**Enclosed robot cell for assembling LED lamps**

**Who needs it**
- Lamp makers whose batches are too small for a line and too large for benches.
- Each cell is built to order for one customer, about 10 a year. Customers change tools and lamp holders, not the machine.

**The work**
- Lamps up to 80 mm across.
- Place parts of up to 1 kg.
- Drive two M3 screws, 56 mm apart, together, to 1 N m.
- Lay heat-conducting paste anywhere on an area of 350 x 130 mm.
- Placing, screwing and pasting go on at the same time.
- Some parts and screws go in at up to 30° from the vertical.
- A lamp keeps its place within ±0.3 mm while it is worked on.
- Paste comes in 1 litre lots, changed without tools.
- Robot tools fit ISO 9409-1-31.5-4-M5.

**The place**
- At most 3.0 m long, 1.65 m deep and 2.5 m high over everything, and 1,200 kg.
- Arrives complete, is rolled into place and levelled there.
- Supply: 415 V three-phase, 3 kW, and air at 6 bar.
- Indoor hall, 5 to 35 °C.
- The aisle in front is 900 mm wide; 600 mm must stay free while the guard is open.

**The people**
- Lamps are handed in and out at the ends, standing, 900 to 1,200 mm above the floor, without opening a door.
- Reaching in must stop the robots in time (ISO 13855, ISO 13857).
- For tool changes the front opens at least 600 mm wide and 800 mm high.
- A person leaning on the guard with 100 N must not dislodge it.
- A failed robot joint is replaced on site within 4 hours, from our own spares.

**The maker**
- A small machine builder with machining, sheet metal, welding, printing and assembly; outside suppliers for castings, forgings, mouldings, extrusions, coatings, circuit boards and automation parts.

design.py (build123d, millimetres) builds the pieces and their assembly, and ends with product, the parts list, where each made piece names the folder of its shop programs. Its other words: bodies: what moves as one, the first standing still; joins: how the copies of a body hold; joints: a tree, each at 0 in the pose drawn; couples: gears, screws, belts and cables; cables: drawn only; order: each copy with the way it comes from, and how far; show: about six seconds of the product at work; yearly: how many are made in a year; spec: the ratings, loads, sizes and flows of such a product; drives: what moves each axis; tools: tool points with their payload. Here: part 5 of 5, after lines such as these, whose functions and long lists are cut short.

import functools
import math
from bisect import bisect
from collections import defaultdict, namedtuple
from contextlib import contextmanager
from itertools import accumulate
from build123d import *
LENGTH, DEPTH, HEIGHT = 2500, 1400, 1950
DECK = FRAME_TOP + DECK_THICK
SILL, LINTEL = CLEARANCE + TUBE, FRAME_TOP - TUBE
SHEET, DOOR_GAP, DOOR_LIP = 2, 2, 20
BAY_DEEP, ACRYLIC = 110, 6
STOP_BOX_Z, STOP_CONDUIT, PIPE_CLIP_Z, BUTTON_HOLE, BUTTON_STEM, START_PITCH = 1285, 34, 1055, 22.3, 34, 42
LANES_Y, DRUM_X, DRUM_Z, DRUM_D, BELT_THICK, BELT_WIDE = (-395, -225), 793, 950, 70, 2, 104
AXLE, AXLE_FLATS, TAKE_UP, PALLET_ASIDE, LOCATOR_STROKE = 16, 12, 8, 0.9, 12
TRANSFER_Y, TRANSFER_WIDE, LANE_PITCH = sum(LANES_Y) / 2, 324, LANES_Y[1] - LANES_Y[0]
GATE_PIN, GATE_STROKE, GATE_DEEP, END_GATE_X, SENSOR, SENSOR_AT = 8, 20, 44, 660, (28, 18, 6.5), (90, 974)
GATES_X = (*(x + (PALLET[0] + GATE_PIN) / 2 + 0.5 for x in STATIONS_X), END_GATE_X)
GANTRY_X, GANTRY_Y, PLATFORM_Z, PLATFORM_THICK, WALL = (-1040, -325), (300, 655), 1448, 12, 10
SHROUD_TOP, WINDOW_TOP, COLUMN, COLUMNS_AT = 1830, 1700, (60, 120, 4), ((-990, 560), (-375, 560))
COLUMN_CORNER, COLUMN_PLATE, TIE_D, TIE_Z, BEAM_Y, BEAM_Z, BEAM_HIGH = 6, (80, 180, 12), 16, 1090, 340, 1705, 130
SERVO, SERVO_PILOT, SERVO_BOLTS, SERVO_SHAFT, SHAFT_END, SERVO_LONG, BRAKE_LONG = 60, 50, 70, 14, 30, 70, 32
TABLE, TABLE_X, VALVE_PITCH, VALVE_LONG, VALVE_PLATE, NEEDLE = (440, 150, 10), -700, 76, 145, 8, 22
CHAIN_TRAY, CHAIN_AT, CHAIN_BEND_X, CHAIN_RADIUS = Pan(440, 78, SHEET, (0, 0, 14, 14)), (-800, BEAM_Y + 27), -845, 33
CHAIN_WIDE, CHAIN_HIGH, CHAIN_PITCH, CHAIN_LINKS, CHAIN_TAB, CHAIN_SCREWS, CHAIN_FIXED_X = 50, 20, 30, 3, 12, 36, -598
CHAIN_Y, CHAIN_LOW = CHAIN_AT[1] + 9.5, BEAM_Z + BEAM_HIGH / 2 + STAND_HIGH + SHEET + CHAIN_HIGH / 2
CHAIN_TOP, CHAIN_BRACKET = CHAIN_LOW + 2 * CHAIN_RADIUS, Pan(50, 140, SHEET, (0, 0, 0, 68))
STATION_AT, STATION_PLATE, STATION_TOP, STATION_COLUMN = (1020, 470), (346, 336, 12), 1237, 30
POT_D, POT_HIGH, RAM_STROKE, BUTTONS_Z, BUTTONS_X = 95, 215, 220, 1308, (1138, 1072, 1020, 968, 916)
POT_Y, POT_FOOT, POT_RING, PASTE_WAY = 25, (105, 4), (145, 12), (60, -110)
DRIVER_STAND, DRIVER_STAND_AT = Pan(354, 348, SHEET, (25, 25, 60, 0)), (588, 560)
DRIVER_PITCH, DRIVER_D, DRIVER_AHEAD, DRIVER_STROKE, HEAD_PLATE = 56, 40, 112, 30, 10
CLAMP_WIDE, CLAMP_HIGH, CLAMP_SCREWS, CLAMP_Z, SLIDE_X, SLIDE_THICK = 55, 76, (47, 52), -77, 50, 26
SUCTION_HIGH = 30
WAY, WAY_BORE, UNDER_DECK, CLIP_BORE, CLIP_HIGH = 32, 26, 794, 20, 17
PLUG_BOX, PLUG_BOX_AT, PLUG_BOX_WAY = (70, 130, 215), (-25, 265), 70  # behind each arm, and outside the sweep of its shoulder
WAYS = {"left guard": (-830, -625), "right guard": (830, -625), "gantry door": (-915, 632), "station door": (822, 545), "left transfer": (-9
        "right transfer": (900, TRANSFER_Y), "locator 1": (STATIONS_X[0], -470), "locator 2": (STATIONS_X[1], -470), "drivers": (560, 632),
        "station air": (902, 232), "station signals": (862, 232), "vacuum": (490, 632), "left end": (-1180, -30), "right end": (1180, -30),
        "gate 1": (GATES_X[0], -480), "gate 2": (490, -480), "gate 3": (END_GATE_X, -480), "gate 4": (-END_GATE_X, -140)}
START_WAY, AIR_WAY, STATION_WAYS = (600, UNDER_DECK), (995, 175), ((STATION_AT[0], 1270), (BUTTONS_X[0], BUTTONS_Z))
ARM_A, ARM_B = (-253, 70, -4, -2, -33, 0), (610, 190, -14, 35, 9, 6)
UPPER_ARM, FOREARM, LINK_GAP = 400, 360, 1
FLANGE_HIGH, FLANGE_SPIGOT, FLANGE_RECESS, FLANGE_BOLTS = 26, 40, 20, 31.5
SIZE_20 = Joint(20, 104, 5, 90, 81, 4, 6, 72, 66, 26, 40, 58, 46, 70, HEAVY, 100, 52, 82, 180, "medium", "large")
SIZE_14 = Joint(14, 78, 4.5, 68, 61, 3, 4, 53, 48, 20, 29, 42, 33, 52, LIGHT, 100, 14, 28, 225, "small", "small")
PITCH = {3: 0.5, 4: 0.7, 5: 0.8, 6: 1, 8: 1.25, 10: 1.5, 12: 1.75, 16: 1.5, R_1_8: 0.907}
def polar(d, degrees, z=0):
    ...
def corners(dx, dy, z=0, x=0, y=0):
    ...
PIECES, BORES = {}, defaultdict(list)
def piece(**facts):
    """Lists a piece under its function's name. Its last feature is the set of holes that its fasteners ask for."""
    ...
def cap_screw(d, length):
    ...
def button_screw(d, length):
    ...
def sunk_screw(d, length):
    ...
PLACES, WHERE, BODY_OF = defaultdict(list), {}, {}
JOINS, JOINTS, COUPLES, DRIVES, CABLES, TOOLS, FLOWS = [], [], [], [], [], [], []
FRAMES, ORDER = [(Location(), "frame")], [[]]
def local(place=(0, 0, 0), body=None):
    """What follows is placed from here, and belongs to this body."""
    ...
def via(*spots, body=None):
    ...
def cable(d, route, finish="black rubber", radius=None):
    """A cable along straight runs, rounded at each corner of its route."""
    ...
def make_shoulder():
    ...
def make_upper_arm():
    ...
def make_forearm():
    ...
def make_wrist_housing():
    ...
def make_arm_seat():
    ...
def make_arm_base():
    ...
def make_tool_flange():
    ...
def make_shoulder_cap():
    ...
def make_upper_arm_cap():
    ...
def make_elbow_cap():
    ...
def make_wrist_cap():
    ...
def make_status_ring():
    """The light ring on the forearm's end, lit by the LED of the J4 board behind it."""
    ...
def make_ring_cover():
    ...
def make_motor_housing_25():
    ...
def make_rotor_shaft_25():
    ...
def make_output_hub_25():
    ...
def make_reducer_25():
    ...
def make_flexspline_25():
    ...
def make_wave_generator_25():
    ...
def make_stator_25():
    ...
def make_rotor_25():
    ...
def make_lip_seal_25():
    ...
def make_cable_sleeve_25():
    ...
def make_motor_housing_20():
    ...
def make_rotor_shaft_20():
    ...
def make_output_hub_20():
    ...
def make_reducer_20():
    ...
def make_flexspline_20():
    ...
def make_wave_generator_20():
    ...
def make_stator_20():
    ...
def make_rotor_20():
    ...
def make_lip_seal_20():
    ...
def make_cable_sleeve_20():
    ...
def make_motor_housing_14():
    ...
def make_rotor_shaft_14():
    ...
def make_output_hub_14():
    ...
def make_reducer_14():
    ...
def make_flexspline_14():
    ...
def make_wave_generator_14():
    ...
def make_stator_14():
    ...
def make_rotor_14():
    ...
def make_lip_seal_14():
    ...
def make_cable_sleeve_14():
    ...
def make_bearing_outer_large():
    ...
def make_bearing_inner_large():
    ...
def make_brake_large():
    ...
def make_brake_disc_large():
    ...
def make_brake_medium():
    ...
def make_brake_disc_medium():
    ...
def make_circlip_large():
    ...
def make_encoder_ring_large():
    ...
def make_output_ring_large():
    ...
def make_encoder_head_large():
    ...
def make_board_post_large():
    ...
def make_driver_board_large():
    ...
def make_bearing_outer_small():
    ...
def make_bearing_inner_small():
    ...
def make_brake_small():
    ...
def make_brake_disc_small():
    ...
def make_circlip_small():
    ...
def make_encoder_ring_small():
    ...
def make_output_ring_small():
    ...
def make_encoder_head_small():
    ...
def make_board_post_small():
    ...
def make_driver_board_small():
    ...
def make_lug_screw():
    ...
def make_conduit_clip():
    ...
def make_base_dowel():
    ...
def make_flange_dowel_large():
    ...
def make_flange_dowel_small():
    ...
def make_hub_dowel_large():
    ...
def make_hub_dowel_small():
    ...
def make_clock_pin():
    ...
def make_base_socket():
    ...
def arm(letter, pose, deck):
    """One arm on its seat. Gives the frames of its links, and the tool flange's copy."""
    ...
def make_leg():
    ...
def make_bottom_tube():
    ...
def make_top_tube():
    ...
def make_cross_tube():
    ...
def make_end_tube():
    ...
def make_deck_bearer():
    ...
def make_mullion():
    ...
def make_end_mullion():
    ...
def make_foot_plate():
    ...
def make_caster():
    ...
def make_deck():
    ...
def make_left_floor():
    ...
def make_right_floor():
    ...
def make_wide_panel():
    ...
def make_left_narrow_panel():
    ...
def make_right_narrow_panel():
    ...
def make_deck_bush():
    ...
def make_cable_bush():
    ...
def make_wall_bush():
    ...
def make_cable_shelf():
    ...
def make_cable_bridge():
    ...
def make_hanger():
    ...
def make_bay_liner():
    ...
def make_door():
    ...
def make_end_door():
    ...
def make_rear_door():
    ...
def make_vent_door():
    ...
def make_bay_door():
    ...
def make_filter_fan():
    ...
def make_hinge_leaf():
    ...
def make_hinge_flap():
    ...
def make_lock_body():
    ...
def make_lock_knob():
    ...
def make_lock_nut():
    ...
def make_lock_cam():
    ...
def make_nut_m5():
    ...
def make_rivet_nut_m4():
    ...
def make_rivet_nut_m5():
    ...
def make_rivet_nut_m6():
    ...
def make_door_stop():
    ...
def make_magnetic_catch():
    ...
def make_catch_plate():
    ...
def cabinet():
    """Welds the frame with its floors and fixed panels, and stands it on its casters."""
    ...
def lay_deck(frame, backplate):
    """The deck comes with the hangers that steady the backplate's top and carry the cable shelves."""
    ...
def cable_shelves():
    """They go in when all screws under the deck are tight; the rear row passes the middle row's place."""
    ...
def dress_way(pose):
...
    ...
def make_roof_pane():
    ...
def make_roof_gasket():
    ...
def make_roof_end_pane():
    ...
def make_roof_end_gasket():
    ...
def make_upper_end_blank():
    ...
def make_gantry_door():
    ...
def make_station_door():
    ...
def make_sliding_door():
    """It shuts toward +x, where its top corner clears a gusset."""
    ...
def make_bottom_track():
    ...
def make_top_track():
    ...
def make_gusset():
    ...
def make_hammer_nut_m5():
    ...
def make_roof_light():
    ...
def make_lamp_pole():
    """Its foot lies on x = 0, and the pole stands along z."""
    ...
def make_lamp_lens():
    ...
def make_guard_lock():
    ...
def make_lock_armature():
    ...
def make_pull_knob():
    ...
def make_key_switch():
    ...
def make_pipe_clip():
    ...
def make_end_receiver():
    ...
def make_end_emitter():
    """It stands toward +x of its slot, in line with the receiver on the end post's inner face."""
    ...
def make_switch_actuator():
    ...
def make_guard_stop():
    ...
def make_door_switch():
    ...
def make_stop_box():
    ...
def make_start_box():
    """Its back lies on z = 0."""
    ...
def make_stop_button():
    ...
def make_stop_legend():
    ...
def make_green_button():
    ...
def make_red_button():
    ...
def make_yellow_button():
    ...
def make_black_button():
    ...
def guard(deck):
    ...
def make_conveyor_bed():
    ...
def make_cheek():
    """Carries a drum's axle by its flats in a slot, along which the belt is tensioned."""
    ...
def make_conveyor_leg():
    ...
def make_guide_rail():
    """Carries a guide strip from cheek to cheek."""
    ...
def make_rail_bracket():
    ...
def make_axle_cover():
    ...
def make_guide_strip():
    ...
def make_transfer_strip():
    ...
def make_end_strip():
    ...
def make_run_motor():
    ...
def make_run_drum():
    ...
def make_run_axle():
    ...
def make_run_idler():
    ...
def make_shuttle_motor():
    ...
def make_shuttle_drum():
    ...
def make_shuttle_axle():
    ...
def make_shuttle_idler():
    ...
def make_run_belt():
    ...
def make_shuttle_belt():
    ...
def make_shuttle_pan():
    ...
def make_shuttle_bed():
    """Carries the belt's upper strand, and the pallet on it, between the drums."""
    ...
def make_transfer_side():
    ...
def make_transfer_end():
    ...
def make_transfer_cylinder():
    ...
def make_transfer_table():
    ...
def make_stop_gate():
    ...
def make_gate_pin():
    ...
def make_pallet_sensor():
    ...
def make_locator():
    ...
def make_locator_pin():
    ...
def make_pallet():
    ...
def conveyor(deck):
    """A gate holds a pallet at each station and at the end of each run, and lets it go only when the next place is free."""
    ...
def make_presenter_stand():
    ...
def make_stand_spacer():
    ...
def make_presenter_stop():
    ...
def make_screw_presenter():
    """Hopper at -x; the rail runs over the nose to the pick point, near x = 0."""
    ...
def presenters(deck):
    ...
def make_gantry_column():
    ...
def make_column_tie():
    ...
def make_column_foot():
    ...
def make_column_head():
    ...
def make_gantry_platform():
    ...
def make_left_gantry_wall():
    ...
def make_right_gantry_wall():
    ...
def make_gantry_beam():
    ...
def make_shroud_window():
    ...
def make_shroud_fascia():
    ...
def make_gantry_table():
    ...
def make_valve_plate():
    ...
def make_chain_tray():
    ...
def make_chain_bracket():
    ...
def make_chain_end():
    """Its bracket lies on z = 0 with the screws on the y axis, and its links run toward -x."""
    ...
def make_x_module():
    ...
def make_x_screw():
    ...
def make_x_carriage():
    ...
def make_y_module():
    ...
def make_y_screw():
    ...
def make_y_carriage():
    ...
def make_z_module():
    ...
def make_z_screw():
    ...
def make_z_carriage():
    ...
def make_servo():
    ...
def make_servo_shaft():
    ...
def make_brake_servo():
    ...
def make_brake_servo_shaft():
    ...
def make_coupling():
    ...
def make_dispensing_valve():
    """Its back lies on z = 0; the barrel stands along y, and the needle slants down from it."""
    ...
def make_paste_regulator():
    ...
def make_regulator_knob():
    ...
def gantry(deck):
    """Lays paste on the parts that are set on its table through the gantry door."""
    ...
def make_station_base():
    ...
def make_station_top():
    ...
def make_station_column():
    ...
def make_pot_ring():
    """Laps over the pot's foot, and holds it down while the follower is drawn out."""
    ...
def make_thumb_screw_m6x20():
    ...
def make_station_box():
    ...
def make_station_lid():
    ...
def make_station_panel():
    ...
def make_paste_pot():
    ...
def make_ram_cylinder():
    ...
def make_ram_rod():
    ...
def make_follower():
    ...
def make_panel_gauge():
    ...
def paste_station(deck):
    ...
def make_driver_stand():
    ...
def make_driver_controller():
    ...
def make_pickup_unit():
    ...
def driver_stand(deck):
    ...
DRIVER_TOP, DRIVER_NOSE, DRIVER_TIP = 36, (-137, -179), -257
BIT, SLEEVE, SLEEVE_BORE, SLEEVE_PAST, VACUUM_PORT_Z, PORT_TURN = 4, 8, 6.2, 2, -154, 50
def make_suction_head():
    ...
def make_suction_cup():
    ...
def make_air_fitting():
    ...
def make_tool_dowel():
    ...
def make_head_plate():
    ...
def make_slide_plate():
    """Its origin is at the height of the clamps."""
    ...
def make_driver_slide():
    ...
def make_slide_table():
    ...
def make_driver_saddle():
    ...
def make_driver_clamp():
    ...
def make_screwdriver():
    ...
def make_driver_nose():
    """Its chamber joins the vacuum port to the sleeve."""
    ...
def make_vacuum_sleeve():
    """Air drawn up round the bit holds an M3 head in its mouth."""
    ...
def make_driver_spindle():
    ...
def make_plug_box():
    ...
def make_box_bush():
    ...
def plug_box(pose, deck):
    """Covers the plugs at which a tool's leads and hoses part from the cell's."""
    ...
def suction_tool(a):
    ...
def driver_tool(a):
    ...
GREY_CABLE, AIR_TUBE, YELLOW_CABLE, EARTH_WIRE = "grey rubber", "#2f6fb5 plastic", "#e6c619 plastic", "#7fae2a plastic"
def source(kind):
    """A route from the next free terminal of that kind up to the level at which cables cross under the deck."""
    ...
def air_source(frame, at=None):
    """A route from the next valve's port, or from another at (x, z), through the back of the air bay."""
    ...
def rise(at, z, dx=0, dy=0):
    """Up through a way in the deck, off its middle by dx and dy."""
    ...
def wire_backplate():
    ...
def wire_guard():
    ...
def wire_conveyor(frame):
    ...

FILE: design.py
def wire_gantry():
    top, (x, y), right = PLATFORM_Z + PLATFORM_THICK, *COLUMNS_AT
    plugs = [WHERE[name] * Location((SERVO / 2 + 12, 0, 18 - long)) for name, long in (("Servo-1", SERVO_LONG), ("Servo-2", SERVO_LONG), ("Brake servo-1", SERVO_LONG + BRAKE_LONG))]
    at_y, at_x, at_z = (plug.position for plug in plugs)
    cable(8, source("drive") + rise((x, y), at_y.Z, 8, -4) + via((x + 8, at_y.Y, at_y.Z), at_y))
    cable(8, source("drive") + rise((x, y), top + 90, -6, -7) + via((at_x.X, at_x.Y, top + 140), at_x))

    def chain(aside, out=0):
        """Round the bend of the energy chain."""
        return via((CHAIN_BEND_X - out, CHAIN_Y + aside, CHAIN_LOW - out), (CHAIN_BEND_X - out, CHAIN_Y + aside, CHAIN_TOP + out))

    def through_chain(aside, out=0):
        return via((right[0] - 10, CHAIN_Y + aside, CHAIN_LOW - out)) + chain(aside, out)

    fixed, moving = ((WHERE[f"Chain end-{k}"] * Location((-CHAIN_TAB - CHAIN_LINKS * CHAIN_PITCH - 4, 0, 0))).position.X for k in (1, 2))
    for at in corners(CHAIN_WIDE - 9, CHAIN_HIGH - 10):
        y, out = CHAIN_Y + at.X, at.Y
        cable(9, via((fixed, y, CHAIN_LOW - out)) + chain(at.X, out) + via((moving, y, CHAIN_TOP + out), body="gantry X"), "black plastic", CHAIN_RADIUS + out)
    # Z's motor lead and its encoder lead lie one on the other, and are of a chain grade for a bend radius of five diameters
    from_drive = source("drive")
    for d, out, in_column in ((6, 3, (-3, -8)), (5, -3, (-8, -3))):
        start, plug = [(body, at + Vector(out, 0, 0)) for body, at in from_drive], at_z + Vector(0, 0, out)
        to_plug = via((plug.X + 40, CHAIN_Y + 10, CHAIN_TOP + out), plug + Vector(40, 0, 0), plug, body="gantry X")
        cable(d, start + rise(right, BEAM_Z + 40 - out, *in_column) + through_chain(10, out) + to_plug, radius=CHAIN_RADIUS)
    wall_x, wall_y = GANTRY_X[1], GANTRY_Y[1] - 60
    for k in (0, 1):
        end = (WHERE[f"Dispensing valve-{k + 1}"] * Location((0, VALVE_LONG, NEEDLE))).position
        feed = via((wall_x, wall_y + 4 - 8 * k, BEAM_Z + 17), (wall_x - 40, wall_y + 4 - 8 * k, BEAM_Z + 17), (wall_x - 40, wall_y + 4 - 8 * k, BEAM_Z + 75))
        for d, start, aside, dy in ((6, feed, -12.5 + 6.2 * k, 6), (4, source("plc") + rise(right, BEAM_Z + 40, 8, -3 - 5 * k), -0.8 + 4.4 * k, -6)):
            turn_x, y = at_z.X + 62 - aside, end.Y + dy
            carried = via((turn_x, CHAIN_Y + aside, CHAIN_TOP), (turn_x, y, CHAIN_TOP + 12), (end.X, y, CHAIN_TOP + 12), body="gantry X")
            cable(d, start + through_chain(aside) + carried + via((end.X, y, end.Z), body="gantry Z"), radius=CHAIN_RADIUS)
    # The paste hose: from the follower's pump, with slack for the ram's stroke, under the deck and up the right column to the regulator.
    with local((*STATION_AT, 0)):
        pump = via((-32, POT_Y, STATION_TOP - 98.5), (-32, POT_Y, STATION_TOP - 25), body="paste ram")
        slack = via((-120, POT_Y, STATION_TOP - 25), (-120, -60, DECK + 200), (-100, PASTE_WAY[1], DECK + 70), (*PASTE_WAY, DECK + 70), (*PASTE_WAY, UNDER_DECK))
    cable(10, pump + slack + rise(right, BEAM_Z - 110, -2, 8) + via((wall_x - 48, wall_y, BEAM_Z - 30), (wall_x, wall_y, BEAM_Z - 30)))


def wire_station(frame):
    stems, ram_y = STATION_AT[1] + STATION_PLATE[1] / 2 - BUTTON_STEM, STATION_AT[1] + POT_Y
    starts = air_source(frame, (REGULATOR_AT[0], REGULATOR_AT[1] + 12)), source("safety")
    for way, start, (x, z), y in zip(("station air", "station signals"), starts, STATION_WAYS, (ram_y - 33, stems)):
        cable(14, start + rise(way, z) + via((x, WAYS[way][1], z), (x, y, z)))
    for a, b in zip(BUTTONS_X, BUTTONS_X[1:]):
        cable(4, via((a - 9.5, stems, BUTTONS_Z), (a - 9.5, stems - 20, BUTTONS_Z), (b + 4, stems - 20, BUTTONS_Z), (b + 4, stems, BUTTONS_Z)), GREY_CABLE)
    x, z = BUTTONS_X[-1], BUTTONS_Z + 74
    cable(4, via((x - 5, stems, BUTTONS_Z), (x - 5, ram_y, BUTTONS_Z), (STATION_AT[0] - 33, ram_y, BUTTONS_Z)), GREY_CABLE)
    cable(4, via((STATION_AT[0] - 33, ram_y, z), (x, ram_y, z), (x, stems + 10, z)), AIR_TUBE)
    # The pump's air tube: a loop inside the box pays out the ram's stroke.
    with local((STATION_AT[0], ram_y, STATION_TOP)):
        slack = via((33, 0, 240), (70, 0, 240), (70, 0, 320), (130, 0, 320), (130, 0, 110), (52, 0, 110), (52, 0, -25))
        cable(4, slack + via((32, 0, -60), (32, 0, -98.5), body="paste ram"), AIR_TUBE)
    x, y = DRIVER_STAND_AT
    for kind, dx, z, off in (("power", 135, 125, (8, 0)), ("power", 48, 125, (3, -8)), ("plc", -48, 164, (-3, 8)), ("plc", -131, 164, (-8, 0))):
        cable(5, source(kind) + rise("drivers", DECK + 40, *off) + via((x + dx, y + 30, DECK + 80), (x + dx, y + 30, DECK + z)))
    cable(6, air_source(frame, EJECTORS_AT[1]) + via((WAYS["vacuum"][0] + 60, y - 40, UNDER_DECK)) + rise("vacuum", DECK + 60, 0, -6) + via((x - 112, y + 14, DECK + 110), (x - 112, y + 14, DECK + 164)), AIR_TUBE)
    cable(6, via((x - 100, y + 24, DECK + 200), (x - 79, y + 24, DECK + 200)), AIR_TUBE)


def pipe_air_bay(frame):
    (x, z), back = AIR_UNIT_AT, DEPTH / 2 - BAY_DEEP + SHEET
    y, inlet, outlet = back + 30, x + 115, x - 115
    way_x, way_z = AIR_WAY
    cable(10, via((*AIR_IN, SILL - 12), (*AIR_IN, way_z + 10), (way_x, AIR_IN[1], way_z), (way_x, y + 8, way_z), (way_x, y + 8, z - 26)), AIR_TUBE, 32)
    cable(8, via((outlet, y, z), (MANIFOLD_AT[0] + 40, y, z), (MANIFOLD_AT[0] + 40, y, MANIFOLD_AT[1] - 165)), GREY_CABLE)
    cable(6, via((x - 62, y, z - 48), (x - 110, y, 170), (inlet + 2, y + 40, 150), (inlet + 2, y + 40, EJECTORS_AT[1][1] - 130), (EJECTORS_AT[1][0], back + 12, EJECTORS_AT[1][1] - 130),
                 (EJECTORS_AT[1][0], back + 12, EJECTORS_AT[1][1] - 90)), GREY_CABLE)
    cable(6, via(*((at_x, back + 12, EJECTORS_AT[0][1] + up) for (at_x, _), up in zip((EJECTORS_AT[1],) * 2 + (EJECTORS_AT[0],) * 2, (90, 125, 125, 90)))), GREY_CABLE)
    cable(6, via((x, y, z + 26), (x, y, z + 90), (SWITCH_AT[0], back + 26, SWITCH_AT[1] - 140), (SWITCH_AT[0], back + 26, SWITCH_AT[1] - 90)), GREY_CABLE)
    cable(6, via((SWITCH_AT[0] - 20, y, SWITCH_AT[1]), (REGULATOR_AT[0] + 20, y, SWITCH_AT[1])), GREY_CABLE)
    x, z = JUNCTION_AT
    for top, (to_x, to_z) in ((x + 30, (EJECTORS_AT[0][0], EJECTORS_AT[0][1] - 90)), (x, (EJECTORS_AT[1][0] + 10, EJECTORS_AT[1][1] - 90))):
        cable(5, via((top, back + 16, z + 45), (top, back + 16, z + 120), (to_x, back + 16, to_z - 60), (to_x, back + 16, to_z)))
    for kind, at in (("plc", JUNCTION_AT), ("plc", (MANIFOLD_AT[0], MANIFOLD_AT[1] + 145)), ("safety", SWITCH_AT), ("safety", (AIR_UNIT_AT[0], AIR_UNIT_AT[1] - 12))):
        cable(6, source(kind) + air_source(frame, (at[0], at[1] + 12))[::-1], GREY_CABLE)


def dress(a, aside=0, out=0):
    """A route from under the deck along the outside of an arm, through its two clips."""
    x, y = dress_way(a.pose)
    with local(a.upper * Pos(0, aside, 0), f"{a.letter} J2"):
        over = UPPER_ARM + SIZE_20.barrel / 2 + CLIP_HIGH + out
        upper = via((40, 0, 95 + out), (130, 0, 62 + out), (330, 0, 58 + out), (over, 0, 72), (over, 0, -70))
    with local(a.fore * Pos(0, aside, 0), f"{a.letter} J3"):
        high = SIZE_14.barrel / 2 + CLIP_HIGH + out
        fore = via((170, -25, high + 10), (290, 0, high), (FOREARM + 50, 0, high))
    z = DECK + PLUG_BOX_WAY + aside
    return rise((x, y), z, aside, out) + via((x - PLUG_BOX[1], y + out, z)) + upper + fore


def dress_arms(frame, a, b):
    with local(a.face, "A J6"):
        z = 13 - SUCTION_HIGH
        loop = via((58, 75, 108), (66, -50, 108), body="A J5") + via((90, -135, 55), (50, -125, z), (0, -70, z), (0, -20, z))
    cable(10, air_source(frame, EJECTORS_AT[0]) + dress(a) + loop, radius=50)
    x, y = DRIVER_STAND_AT
    for s, dx, pickup_dx in ((-1, 48, -150), (1, 135, -66)):
        slide = f"driver slide {(s + 3) // 2}"
        with local(b.face * Pos(0, s * DRIVER_PITCH / 2, 0), "B J6"):
            arch = via((-20, 0, 170), (50, 0, 215))
            lead = via((DRIVER_AHEAD, 0, 190), (DRIVER_AHEAD, 0, DRIVER_TOP), body=slide)
            ports = [via((-10, dy, 150), (SLIDE_X + 14, dy, 140), (SLIDE_X + 8, dy, 20), (SLIDE_X + 8, dy, CLAMP_Z + 46)) for dy in (-8, 8)]
            sleeve = via((-10, s * 16, 150)) + via((DRIVER_AHEAD - 28, s * 33, 120), *(Vector(DRIVER_AHEAD, 0) + polar(d, 180 - s * PORT_TURN, VACUUM_PORT_Z) for d in (86, 33)), body=slide)
        plug = via((x + dx, y + 72, DECK + 165), (x + dx, y + 98, DECK + 165), (x + dx, y + 94, DECK + 90))
        cable(6, plug + rise("drivers", DECK + 55, 0, 3 * s)[::-1] + dress(b, 3.2 * s, 5) + arch + lead, radius=40)
        for port, (aside, out) in zip(ports, ((2.1, -1), (3, -6.5))):
            cable(4, air_source(frame) + dress(b, aside * s, out) + port)
        from_unit = via((x + pickup_dx, y + 14, DECK + 164), (x + pickup_dx, y + 14, DECK + 100))
        cable(4, from_unit + rise("vacuum", DECK + 50, 5 * s, 4)[::-1] + dress(b, 7 * s, -1.5) + sleeve)


# ---------------------------------------------------------------- screws
@piece(bought="ISO7380 M4x12")
def make_button_screw_m4x12():
    return button_screw(4, 12)


@piece(bought="ISO7380 M4x16")
def make_button_screw_m4x16():
    return button_screw(4, 16)


@piece(bought="ISO7380 M5x12")
def make_button_screw_m5x12():
    return button_screw(5, 12)


@piece(bought="ISO7380 M5x14")
def make_button_screw_m5x14():
    return button_screw(5, 14)


@piece(bought="ISO7380 M5x16")
def make_button_screw_m5x16():
    return button_screw(5, 16)


@piece(bought="ISO7380 M5x20")
def make_button_screw_m5x20():
    return button_screw(5, 20)


@piece(bought="ISO7380 M6x12")
def make_button_screw_m6x12():
    return button_screw(6, 12)


@piece(bought="ISO7380 M6x20")
def make_button_screw_m6x20():
    return button_screw(6, 20)


@piece(bought="ISO4762 M3x6")
def make_cap_screw_m3x6():
    return cap_screw(3, 6)


@piece(bought="ISO4762 M3x8")
def make_cap_screw_m3x8():
    return cap_screw(3, 8)


@piece(bought="ISO4762 M3x18")
def make_cap_screw_m3x18():
    return cap_screw(3, 18)


@piece(bought="ISO4762 M3x35")
def make_cap_screw_m3x35():
    return cap_screw(3, 35)


@piece(bought="ISO4762 M4x16")
def make_cap_screw_m4x16():
    return cap_screw(4, 16)


@piece(bought="ISO4762 M4x20")
def make_cap_screw_m4x20():
    return cap_screw(4, 20)


@piece(bought="ISO4762 M4x40")
def make_cap_screw_m4x40():
    return cap_screw(4, 40)


@piece(bought="ISO4762 M5x16")
def make_cap_screw_m5x16():
    return cap_screw(5, 16)


@piece(bought="ISO4762 M5x18")
def make_cap_screw_m5x18():
    return cap_screw(5, 18)


@piece(bought="ISO4762 M5x20")
def make_cap_screw_m5x20():
    return cap_screw(5, 20)


@piece(bought="ISO4762 M5x30")
def make_cap_screw_m5x30():
    return cap_screw(5, 30)


@piece(bought="ISO4762 M5x40")
def make_cap_screw_m5x40():
    return cap_screw(5, 40)


@piece(bought="ISO4762 M5x50")
def make_cap_screw_m5x50():
    return cap_screw(5, 50)


@piece(bought="ISO4762 M6x12")
def make_cap_screw_m6x12():
    return cap_screw(6, 12)


@piece(bought="ISO4762 M6x20")
def make_cap_screw_m6x20():
    return cap_screw(6, 20)


@piece(bought="ISO4762 M6x25")
def make_cap_screw_m6x25():
    return cap_screw(6, 25)


@piece(bought="ISO4762 M8x25")
def make_cap_screw_m8x25():
    return cap_screw(8, 25)


@piece(bought="ISO4762 M8x40")
def make_cap_screw_m8x40():
    return cap_screw(8, 40)


@piece(bought="ISO4762 M8x45")
def make_cap_screw_m8x45():
    return cap_screw(8, 45)


@piece(bought="ISO4762 M8x60")
def make_cap_screw_m8x60():
    return cap_screw(8, 60)


@piece(bought="ISO4762 M10x25")
def make_cap_screw_m10x25():
    return cap_screw(10, 25)


@piece(bought="ISO10642 M4x12")
def make_sunk_screw_m4x12():
    return sunk_screw(4, 12)


@piece(bought="ISO10642 M4x20")
def make_sunk_screw_m4x20():
    return sunk_screw(4, 20)


@piece(bought="ISO10642 M4x25")
def make_sunk_screw_m4x25():
    return sunk_screw(4, 25)


@piece(bought="ISO10642 M5x16")
def make_sunk_screw_m5x16():
    return sunk_screw(5, 16)


@piece(bought="ISO10642 M5x20")
def make_sunk_screw_m5x20():
    return sunk_screw(5, 20)


@piece(bought="ISO10642 M6x25")
def make_sunk_screw_m6x25():
    return sunk_screw(6, 25)


@piece(bought="ISO10642 M8x25")
def make_sunk_screw_m8x25():
    return sunk_screw(8, 25)


# ---------------------------------------------------------------- the cell, in the order of its assembly
frame = cabinet()
backplate = electrics(frame)
air_bay(frame)
deck = lay_deck(frame, backplate)
conveyor(deck)
presenters(deck)
gantry(deck)
paste_station(deck)
driver_stand(deck)
plug_box(ARM_A, deck)
plug_box(ARM_B, deck)
arm_a = arm("A", ARM_A, deck)
suction_tool(arm_a)
arm_b = arm("B", ARM_B, deck)
driver_tool(arm_b)
guard(deck)
cable_shelves()
cabinet_doors(frame)
wire_backplate()
wire_guard()
wire_conveyor(frame)
wire_gantry()
wire_station(frame)
pipe_air_bay(frame)
dress_arms(frame, arm_a, arm_b)


def copies(make):
    return [place * make() for place in PLACES[make.name]]


if __name__ == "__main__":
    assembly = Compound(children=[
        *copies(make_foot_plate),  # Foot plate
        *copies(make_leg),  # Leg
        *copies(make_bottom_tube),  # Bottom tube
        *copies(make_cross_tube),  # Cross tube
        *copies(make_left_floor),  # Left floor
        *copies(make_right_floor),  # Right floor
        *copies(make_top_tube),  # Top tube
        *copies(make_end_tube),  # End tube
        *copies(make_mullion),  # Mullion
        *copies(make_end_mullion),  # End mullion
        *copies(make_left_narrow_panel),  # Left narrow panel
        *copies(make_wide_panel),  # Wide panel
        *copies(make_right_narrow_panel),  # Right narrow panel
        *copies(make_bay_liner),  # Bay liner
        *copies(make_deck_bearer),  # Deck bearer
        *copies(make_door_stop),  # Door stop
        *copies(make_caster),  # Caster
        *copies(make_cable_bush),  # Cable bush
        *copies(make_wall_bush),  # Wall bush
        *copies(make_backplate),  # Backplate
        *copies(make_mounting_rail),  # Mounting rail
        *copies(make_button_screw_m5x12),  # Button screw m5x12
        *copies(make_nut_m5),  # Nut m5
        *copies(make_branch_breaker),  # Branch breaker
        *copies(make_breaker),  # Breaker
        *copies(make_contactor),  # Contactor
        *copies(make_terminal_row),  # Terminal row
        *copies(make_power_supply),  # Power supply
        *copies(make_plc),  # Plc
        *copies(make_safety_controller),  # Safety controller
        *copies(make_fuse_block),  # Fuse block
        *copies(make_servo_drive),  # Servo drive
        *copies(make_earth_lug),  # Earth lug
        *copies(make_arm_controller),  # Arm controller
        *copies(make_supply_gland),  # Supply gland
        *copies(make_gland_nut),  # Gland nut
        *copies(make_isolator),  # Isolator
        *copies(make_isolator_handle),  # Isolator handle
        *copies(make_button_screw_m4x16),  # Button screw m4x16
        *copies(make_valve_manifold),  # Valve manifold
        *copies(make_junction_box),  # Junction box
        *copies(make_ejector),  # Ejector
        *copies(make_dump_valve),  # Dump valve
        *copies(make_regulator),  # Regulator
        *copies(make_air_unit),  # Air unit
        *copies(make_shut_off_knob),  # Shut off knob
        *copies(make_filter_bowl),  # Filter bowl
        *copies(make_deck),  # Deck
        *copies(make_hanger),  # Hanger
        *copies(make_button_screw_m6x12),  # Button screw m6x12
        *copies(make_rivet_nut_m6),  # Rivet nut m6
        *copies(make_sunk_screw_m6x25),  # Sunk screw m6x25
        *copies(make_deck_bush),  # Deck bush
        *copies(make_conveyor_bed),  # Conveyor bed
        *copies(make_cheek),  # Cheek
        *copies(make_button_screw_m6x20),  # Button screw m6x20
        *copies(make_conveyor_leg),  # Conveyor leg
        *copies(make_guide_rail),  # Guide rail
        *copies(make_rivet_nut_m5),  # Rivet nut m5
        *copies(make_button_screw_m5x20),  # Button screw m5x20
        *copies(make_run_motor),  # Run motor
        *copies(make_run_drum),  # Run drum
        *copies(make_run_axle),  # Run axle
        *copies(make_run_idler),  # Run idler
        *copies(make_run_belt),  # Run belt
        *copies(make_rail_bracket),  # Rail bracket
        *copies(make_cap_screw_m4x40),  # Cap screw m4x40
        *copies(make_axle_cover),  # Axle cover
        *copies(make_guide_strip),  # Guide strip
        *copies(make_sunk_screw_m4x25),  # Sunk screw m4x25
        *copies(make_cap_screw_m6x25),  # Cap screw m6x25
        *copies(make_stop_gate),  # Stop gate
        *copies(make_gate_pin),  # Gate pin
        *copies(make_cap_screw_m5x40),  # Cap screw m5x40
        *copies(make_locator),  # Locator
        *copies(make_locator_pin),  # Locator pin
        *copies(make_pallet),  # Pallet
        *copies(make_transfer_cylinder),  # Transfer cylinder
        *copies(make_transfer_table),  # Transfer table
        *copies(make_cap_screw_m6x20),  # Cap screw m6x20
        *copies(make_shuttle_pan),  # Shuttle pan
        *copies(make_pallet_sensor),  # Pallet sensor
        *copies(make_cap_screw_m3x8),  # Cap screw m3x8
        *copies(make_shuttle_belt),  # Shuttle belt
        *copies(make_shuttle_motor),  # Shuttle motor
        *copies(make_shuttle_drum),  # Shuttle drum
        *copies(make_shuttle_axle),  # Shuttle axle
        *copies(make_shuttle_idler),  # Shuttle idler
        *copies(make_shuttle_bed),  # Shuttle bed
        *copies(make_transfer_side),  # Transfer side
        *copies(make_transfer_strip),  # Transfer strip
        *copies(make_transfer_end),  # Transfer end
        *copies(make_end_strip),  # End strip
        *copies(make_stand_spacer),  # Stand spacer
        *copies(make_presenter_stand),  # Presenter stand
        *copies(make_screw_presenter),  # Screw presenter
        *copies(make_button_screw_m5x16),  # Button screw m5x16
        *copies(make_presenter_stop),  # Presenter stop
        *copies(make_cap_screw_m5x30),  # Cap screw m5x30
        *copies(make_cap_screw_m8x60),  # Cap screw m8x60
        *copies(make_column_tie),  # Column tie
        *copies(make_gantry_column),  # Gantry column
        *copies(make_column_foot),  # Column foot
        *copies(make_column_head),  # Column head
        *copies(make_cap_screw_m8x25),  # Cap screw m8x25
        *copies(make_gantry_platform),  # Gantry platform
        *copies(make_sunk_screw_m8x25),  # Sunk screw m8x25
        *copies(make_y_module),  # Y module
        *copies(make_y_screw),  # Y screw
        *copies(make_y_carriage),  # Y carriage
        *copies(make_coupling),  # Coupling
        *copies(make_servo),  # Servo
        *copies(make_servo_shaft),  # Servo shaft
        *copies(make_cap_screw_m4x16),  # Cap screw m4x16
        *copies(make_sunk_screw_m5x16),  # Sunk screw m5x16
        *copies(make_gantry_table),  # Gantry table
        *copies(make_sunk_screw_m5x20),  # Sunk screw m5x20
        *copies(make_left_gantry_wall),  # Left gantry wall
        *copies(make_right_gantry_wall),  # Right gantry wall
        *copies(make_gantry_beam),  # Gantry beam
        *copies(make_x_module),  # X module
        *copies(make_x_screw),  # X screw
        *copies(make_x_carriage),  # X carriage
        *copies(make_z_module),  # Z module
        *copies(make_z_screw),  # Z screw
        *copies(make_z_carriage),  # Z carriage
        *copies(make_brake_servo),  # Brake servo
        *copies(make_brake_servo_shaft),  # Brake servo shaft
        *copies(make_valve_plate),  # Valve plate

        *copies(make_dispensing_valve),  # Dispensing valve
        *copies(make_chain_tray),  # Chain tray
        *copies(make_cap_screw_m5x50),  # Cap screw m5x50
        *copies(make_chain_end),  # Chain end
        *copies(make_chain_bracket),  # Chain bracket
        *copies(make_shroud_window),  # Shroud window
        *copies(make_shroud_fascia),  # Shroud fascia
        *copies(make_button_screw_m4x12),  # Button screw m4x12
        *copies(make_paste_regulator),  # Paste regulator
        *copies(make_regulator_knob),  # Regulator knob
        *copies(make_station_base),  # Station base
        *copies(make_station_column),  # Station column
        *copies(make_station_top),  # Station top
        *copies(make_ram_cylinder),  # Ram cylinder
        *copies(make_ram_rod),  # Ram rod
        *copies(make_follower),  # Follower
        *copies(make_paste_pot),  # Paste pot
        *copies(make_pot_ring),  # Pot ring
        *copies(make_thumb_screw_m6x20),  # Thumb screw m6x20
        *copies(make_station_box),  # Station box
        *copies(make_station_lid),  # Station lid
        *copies(make_station_panel),  # Station panel
        *copies(make_stop_legend),  # Stop legend
        *copies(make_stop_button),  # Stop button
        *copies(make_green_button),  # Green button
        *copies(make_red_button),  # Red button
        *copies(make_yellow_button),  # Yellow button
        *copies(make_black_button),  # Black button
        *copies(make_panel_gauge),  # Panel gauge
        *copies(make_rivet_nut_m4),  # Rivet nut m4
        *copies(make_driver_stand),  # Driver stand
        *copies(make_cap_screw_m6x12),  # Cap screw m6x12
        *copies(make_driver_controller),  # Driver controller
        *copies(make_pickup_unit),  # Pickup unit
        *copies(make_plug_box),  # Plug box
        *copies(make_box_bush),  # Box bush
        *copies(make_arm_seat),  # Arm seat
        *copies(make_cap_screw_m10x25),  # Cap screw m10x25
        *copies(make_base_dowel),  # Base dowel
        *copies(make_base_socket),  # Base socket
        *copies(make_arm_base),  # Arm base
        *copies(make_clock_pin),  # Clock pin
        *copies(make_shoulder),  # Shoulder
        *copies(make_motor_housing_25),  # Motor housing 25
        *copies(make_bearing_outer_large),  # Bearing outer large
        *copies(make_bearing_inner_large),  # Bearing inner large
        *copies(make_stator_25),  # Stator 25
        *copies(make_rotor_shaft_25),  # Rotor shaft 25
        *copies(make_rotor_25),  # Rotor 25
        *copies(make_circlip_large),  # Circlip large
        *copies(make_reducer_25),  # Reducer 25
        *copies(make_flexspline_25),  # Flexspline 25
        *copies(make_wave_generator_25),  # Wave generator 25
        *copies(make_brake_large),  # Brake large
        *copies(make_brake_disc_large),  # Brake disc large
        *copies(make_encoder_ring_large),  # Encoder ring large
        *copies(make_board_post_large),  # Board post large
        *copies(make_driver_board_large),  # Driver board large
        *copies(make_encoder_head_large),  # Encoder head large
        *copies(make_cap_screw_m3x6),  # Cap screw m3x6
        *copies(make_flange_dowel_large),  # Flange dowel large
        *copies(make_cap_screw_m4x20),  # Cap screw m4x20
        *copies(make_lip_seal_25),  # Lip seal 25
        *copies(make_hub_dowel_large),  # Hub dowel large
        *copies(make_output_hub_25),  # Output hub 25
        *copies(make_cap_screw_m5x16),  # Cap screw m5x16
        *copies(make_cable_sleeve_25),  # Cable sleeve 25
        *copies(make_output_ring_large),  # Output ring large
        *copies(make_sunk_screw_m4x12),  # Sunk screw m4x12
        *copies(make_upper_arm),  # Upper arm
        *copies(make_motor_housing_20),  # Motor housing 20
        *copies(make_stator_20),  # Stator 20
        *copies(make_rotor_shaft_20),  # Rotor shaft 20
        *copies(make_rotor_20),  # Rotor 20
        *copies(make_reducer_20),  # Reducer 20
        *copies(make_flexspline_20),  # Flexspline 20
        *copies(make_wave_generator_20),  # Wave generator 20
        *copies(make_brake_medium),  # Brake medium
        *copies(make_brake_disc_medium),  # Brake disc medium
        *copies(make_lip_seal_20),  # Lip seal 20
        *copies(make_output_hub_20),  # Output hub 20
        *copies(make_cable_sleeve_20),  # Cable sleeve 20
        *copies(make_conduit_clip),  # Conduit clip
        *copies(make_forearm),  # Forearm
        *copies(make_motor_housing_14),  # Motor housing 14
        *copies(make_bearing_outer_small),  # Bearing outer small
        *copies(make_bearing_inner_small),  # Bearing inner small
        *copies(make_stator_14),  # Stator 14
        *copies(make_rotor_shaft_14),  # Rotor shaft 14
        *copies(make_rotor_14),  # Rotor 14
        *copies(make_circlip_small),  # Circlip small
        *copies(make_reducer_14),  # Reducer 14
        *copies(make_flexspline_14),  # Flexspline 14
        *copies(make_wave_generator_14),  # Wave generator 14
        *copies(make_brake_small),  # Brake small
        *copies(make_brake_disc_small),  # Brake disc small
        *copies(make_encoder_ring_small),  # Encoder ring small
        *copies(make_board_post_small),  # Board post small
        *copies(make_driver_board_small),  # Driver board small
        *copies(make_encoder_head_small),  # Encoder head small
        *copies(make_flange_dowel_small),  # Flange dowel small
        *copies(make_cap_screw_m3x18),  # Cap screw m3x18
        *copies(make_lip_seal_14),  # Lip seal 14
        *copies(make_hub_dowel_small),  # Hub dowel small
        *copies(make_output_hub_14),  # Output hub 14
        *copies(make_cable_sleeve_14),  # Cable sleeve 14
        *copies(make_output_ring_small),  # Output ring small
        *copies(make_wrist_housing),  # Wrist housing
        *copies(make_tool_flange),  # Tool flange
        *copies(make_shoulder_cap),  # Shoulder cap
        *copies(make_lug_screw),  # Lug screw
        *copies(make_upper_arm_cap),  # Upper arm cap
        *copies(make_elbow_cap),  # Elbow cap
        *copies(make_status_ring),  # Status ring
        *copies(make_ring_cover),  # Ring cover
        *copies(make_wrist_cap),  # Wrist cap
        *copies(make_tool_dowel),  # Tool dowel
        *copies(make_suction_head),  # Suction head
        *copies(make_suction_cup),  # Suction cup
        *copies(make_air_fitting),  # Air fitting
        *copies(make_head_plate),  # Head plate
        *copies(make_cap_screw_m5x18),  # Cap screw m5x18
        *copies(make_slide_plate),  # Slide plate
        *copies(make_driver_slide),  # Driver slide
        *copies(make_slide_table),  # Slide table
        *copies(make_cap_screw_m5x20),  # Cap screw m5x20
        *copies(make_driver_saddle),  # Driver saddle
        *copies(make_sunk_screw_m4x20),  # Sunk screw m4x20
        *copies(make_screwdriver),  # Screwdriver
        *copies(make_driver_nose),  # Driver nose
        *copies(make_vacuum_sleeve),  # Vacuum sleeve
        *copies(make_driver_spindle),  # Driver spindle
        *copies(make_driver_clamp),  # Driver clamp
        *copies(make_cap_screw_m3x35),  # Cap screw m3x35
        *copies(make_front_sill),  # Front sill
        *copies(make_guard_post),  # Guard post
        *copies(make_cap_screw_m8x45),  # Cap screw m8x45
        *copies(make_cap_screw_m8x40),  # Cap screw m8x40
        *copies(make_front_pane),  # Front pane
        *copies(make_front_gasket),  # Front gasket
        *copies(make_bottom_track),  # Bottom track
        *copies(make_sliding_door),  # Sliding door
        *copies(make_lock_armature),  # Lock armature
        *copies(make_pull_knob),  # Pull knob
        *copies(make_front_head),  # Front head
        *copies(make_top_track),  # Top track
        *copies(make_corner_post),  # Corner post
        *copies(make_mirrored_post),  # Mirrored post
        *copies(make_gusset),  # Gusset
        *copies(make_hammer_nut_m5),  # Hammer nut m5
        *copies(make_button_screw_m5x14),  # Button screw m5x14
        *copies(make_guard_lock),  # Guard lock
        *copies(make_end_post),  # End post
        *copies(make_end_emitter),  # End emitter
        *copies(make_end_receiver),  # End receiver
        *copies(make_lower_end_pane),  # Lower end pane
        *copies(make_lower_end_gasket),  # Lower end gasket
        *copies(make_mid_rail),  # Mid rail
        *copies(make_upper_end_blank),  # Upper end blank
        *copies(make_upper_end_gasket),  # Upper end gasket
        *copies(make_end_head),  # End head
        *copies(make_upper_end_pane),  # Upper end pane
        *copies(make_roof_bar),  # Roof bar
        *copies(make_roof_end_pane),  # Roof end pane
        *copies(make_roof_end_gasket),  # Roof end gasket
        *copies(make_roof_light),  # Roof light
        *copies(make_roof_pane),  # Roof pane
        *copies(make_roof_gasket),  # Roof gasket
        *copies(make_rear_sill),  # Rear sill
        *copies(make_rear_pane_left),  # Rear pane left
        *copies(make_rear_gasket_left),  # Rear gasket left
        *copies(make_rear_pane_middle),  # Rear pane middle
        *copies(make_rear_gasket_middle),  # Rear gasket middle
        *copies(make_rear_pane_right),  # Rear pane right
        *copies(make_rear_gasket_right),  # Rear gasket right
        *copies(make_rear_head),  # Rear head
        *copies(make_key_switch),  # Key switch
        *copies(make_lock_nut),  # Lock nut
        *copies(make_lamp_pole),  # Lamp pole
        *copies(make_lamp_lens),  # Lamp lens
        *copies(make_stop_box),  # Stop box
        *copies(make_pipe_clip),  # Pipe clip
        *copies(make_start_box),  # Start box
        *copies(make_door_switch),  # Door switch
        *copies(make_guard_stop),  # Guard stop
        *copies(make_gantry_door),  # Gantry door
        *copies(make_switch_actuator),  # Switch actuator
        *copies(make_lock_body),  # Lock body
        *copies(make_lock_knob),  # Lock knob
        *copies(make_lock_cam),  # Lock cam
        *copies(make_hinge_leaf),  # Hinge leaf
        *copies(make_hinge_flap),  # Hinge flap
        *copies(make_station_door),  # Station door
        *copies(make_cable_shelf),  # Cable shelf
        *copies(make_cable_bridge),  # Cable bridge
        *copies(make_door),  # Door
        *copies(make_vent_door),  # Vent door
        *copies(make_filter_fan),  # Filter fan
        *copies(make_rear_door),  # Rear door
        *copies(make_end_door),  # End door
        *copies(make_magnetic_catch),  # Magnetic catch
        *copies(make_bay_door),  # Bay door
        *copies(make_catch_plate),  # Catch plate
    ])


def threads(name):
    """The tapped holes of a bought piece."""
    return [{"male": False, "d": h.tap, "pitch": PITCH[h.tap], "from": list(h.at), "to": [round(a + w * h.thread, 3) for a, w in zip(h.at, h.along)]} for h in BORES[name] if h.tap]


def listing(name):
    facts = PIECES[name]
    own = facts.get("threads", []) + (threads(name) if "bought" in facts else [])
    return {**facts, "threads": own} if own else facts


def arms(a, b):
    return {f"{letter} J{k + 1}": angle for letter, angles in (("A", a), ("B", b)) for k, angle in enumerate(angles)}


def both(name, value):
    return {f"{name} {k}": value for k in (1, 2)}


HOME, INDEX = (0,) * 6, 480
DRIVING = (-3.9, -26.2, 38.7, 12.5, 0, 2.1)
SHOW = [
    {"move": {**arms((1.5, 13.6, -6.8, 6.8, 0, 1.5), (1.3, -2.3, 7.5, 5.2, 0, 7.3)), **both("gate", GATE_STROKE), **both("locator", LOCATOR_STROKE), **both("driver slide", DRIVER_STROKE),
              "gate 3": GATE_STROKE, "gate 4": GATE_STROKE, "gantry X": -100, "gantry Y": -40}, "seconds": 1},
    {"move": {**arms((-10, 2.5, -24, -27, -19, 21), (6, -17, 14, -3, -12, 12)), **both("driver slide", 0), "gantry X": -240, "gantry Z": -60}, "seconds": 1},
    {"move": {**arms((-39.7, 19.9, -14, 5.8, 0, 50.3), DRIVING), "gantry Y": -70, "gantry Z": 15}, "seconds": 1},
    {"move": {**arms((-20.5, 0, -17, -18.5, 15, 0), DRIVING), **both("driver slide", DRIVER_STROKE), **both("driver", 1440), "gantry Z": -60, "paste ram": 120}, "seconds": 1},
    {"move": {**arms(HOME, (-8, -16.5, 14.5, -2, 8, 12)), **both("driver slide", 0), **both("gate", 0), **both("locator", 0), "gantry X": 0, "gantry Y": -150}, "seconds": 1},
    {"move": {**arms(HOME, HOME), "pallet 1": round(math.pi * DRUM_D * INDEX / 360), "pallet 2": GATES_X[2] - GATES_X[1], "front run": INDEX, "return run": INDEX,
              "left transfer": LANE_PITCH, "right transfer": LANE_PITCH, "gantry Y": 0, "gantry Z": 0}, "seconds": 1.3}]

product = {
    "name": "LED lamp assembly cell",
    "yearly": 10,
    "pieces": {name: listing(name) for name in PLACES},
    "bodies": {name: [copy for copy, on in BODY_OF.items() if on == name] for name in dict.fromkeys(["frame", *BODY_OF.values()])},
    "joins": JOINS,
    "joints": JOINTS,
    "couples": COUPLES,
    "drives": DRIVES,
    "tools": TOOLS,
    # Rails
    #   415 V 3-phase, 25 A, wired in on site through the gland: the main switch in the left end panel, then a breaker on each phase. 6 A feeds the 24 V supply.
    #     Through two contactors in series, 6 A feeds the screwdriver controllers, and 16 A the arm controllers and, by a 6 A breaker, the servo drives (230 V, 9 A).
    #   Earth: from the terminal row to a lug each on backplate, frame and deck, and by its own core to each unit on 230 V.
    #   48 V 15 A, one for each arm, from its controller's electronic fuse: a hybrid cable with CAN runs from board to board. Cable, plugs and planes bear 15 A to the last one.
    #   32 V 4.7 A, one for each screwdriver, from its controller on the stand.
    #   24 V 20 A, 13.5 A used, through the fuse block: PLC and its outputs 5.2 A, safety circuit 1.2 A, and drum motors 7.1 A by the contactors' third pole.
    #   Air, 6 bar: gland, shut-off valve, filter-regulator, then the air unit's dump valve and the manifold. Two branches leave ahead of that valve:
    #     one to the ejectors, so that a stop drops no part, and one through a second dump valve and the regulator to the paste station.
    # Loads
    #   Arm motors: the three half bridges of the joint's board, by the red lead to J3 (rms at rated and peak torque: 8.5 and 13.5 A on large boards, 1.5 and 3 A on small ones).
    #   Arm brakes: the board's switch Q7, with 12 V on its gate, by the blue lead to J4. Arm encoders: that board's read heads, U8 for the motor and U9 for the output.
    #   Gantry servos with their encoders, each from its drive: X and Y by one hybrid cable each, up the left column. Z by two leads, up the right column
    #     and through the chain: one for motor and brake, one for the encoder.
    #   Dispensing valves: PLC outputs, through the chain. Their paste comes from the pot by the follower's pump, the hose and the paste regulator.
    #   Screwdrivers: their controllers, by the two leads along arm B. Their sleeves: the second ejector, through a pick-up unit and a tube each.
    #   Presenters, pick-up units, signal lamps, roof lights and fan: PLC outputs, one cable each through the nearest bush. Drum motors: the terminal row.
    #   Sensors of gates, locators, transfers and shuttles: PLC inputs, one cable each. Manifold and ejectors: the PLC, through the back of the air bay.
    #   Gates and locators: one tube each from the manifold; transfers and driver slides: two. Suction cup: the first ejector, by the hose along arm A.
    #   Ram and pump: the valve on the ram, worked by the PLC. The station's buttons choose a move, which runs once the station door is shut.
    # Stops, each by two channels to the safety controller
    #   Four stop buttons: the drives brake, then both contactors drop and both dump valves open.
    #   Two guard locks, two door switches and two light curtains: a protective stop. The arms brake and hold their place under power, the servo drives' torque
    #     goes off, the belts stop and both dump valves open, as the ram lies within reach of the right curtain. A start button resumes the cycle.
    #   The front doors stay locked until a key switch has asked for a stop and all stands still. Lamps go in and out on the shuttles, through the end curtains.
    #     The arms' safe zones end at the front posts, 390 inside these (ISO 13855: 2000 mm/s x 0.19 s); a shuttle pushes with 120 N at most.
    #   Start and station buttons share the stop buttons' cables, and key switches the guard locks'. The signal cores from the PLC to drum motors and
    #     screwdriver controllers are drawn as one with their supply cables
    "cables": CABLES,
    "order": ORDER[0],
    "show": SHOW,
    "spec": {"grams": 975000, "volts": 415, "watts": 3000, "flows": FLOWS,
             "mates": [["Tool flange-1", f"PCD {FLANGE_BOLTS}"], ["Tool flange-2", f"PCD {FLANGE_BOLTS}"]]},
}
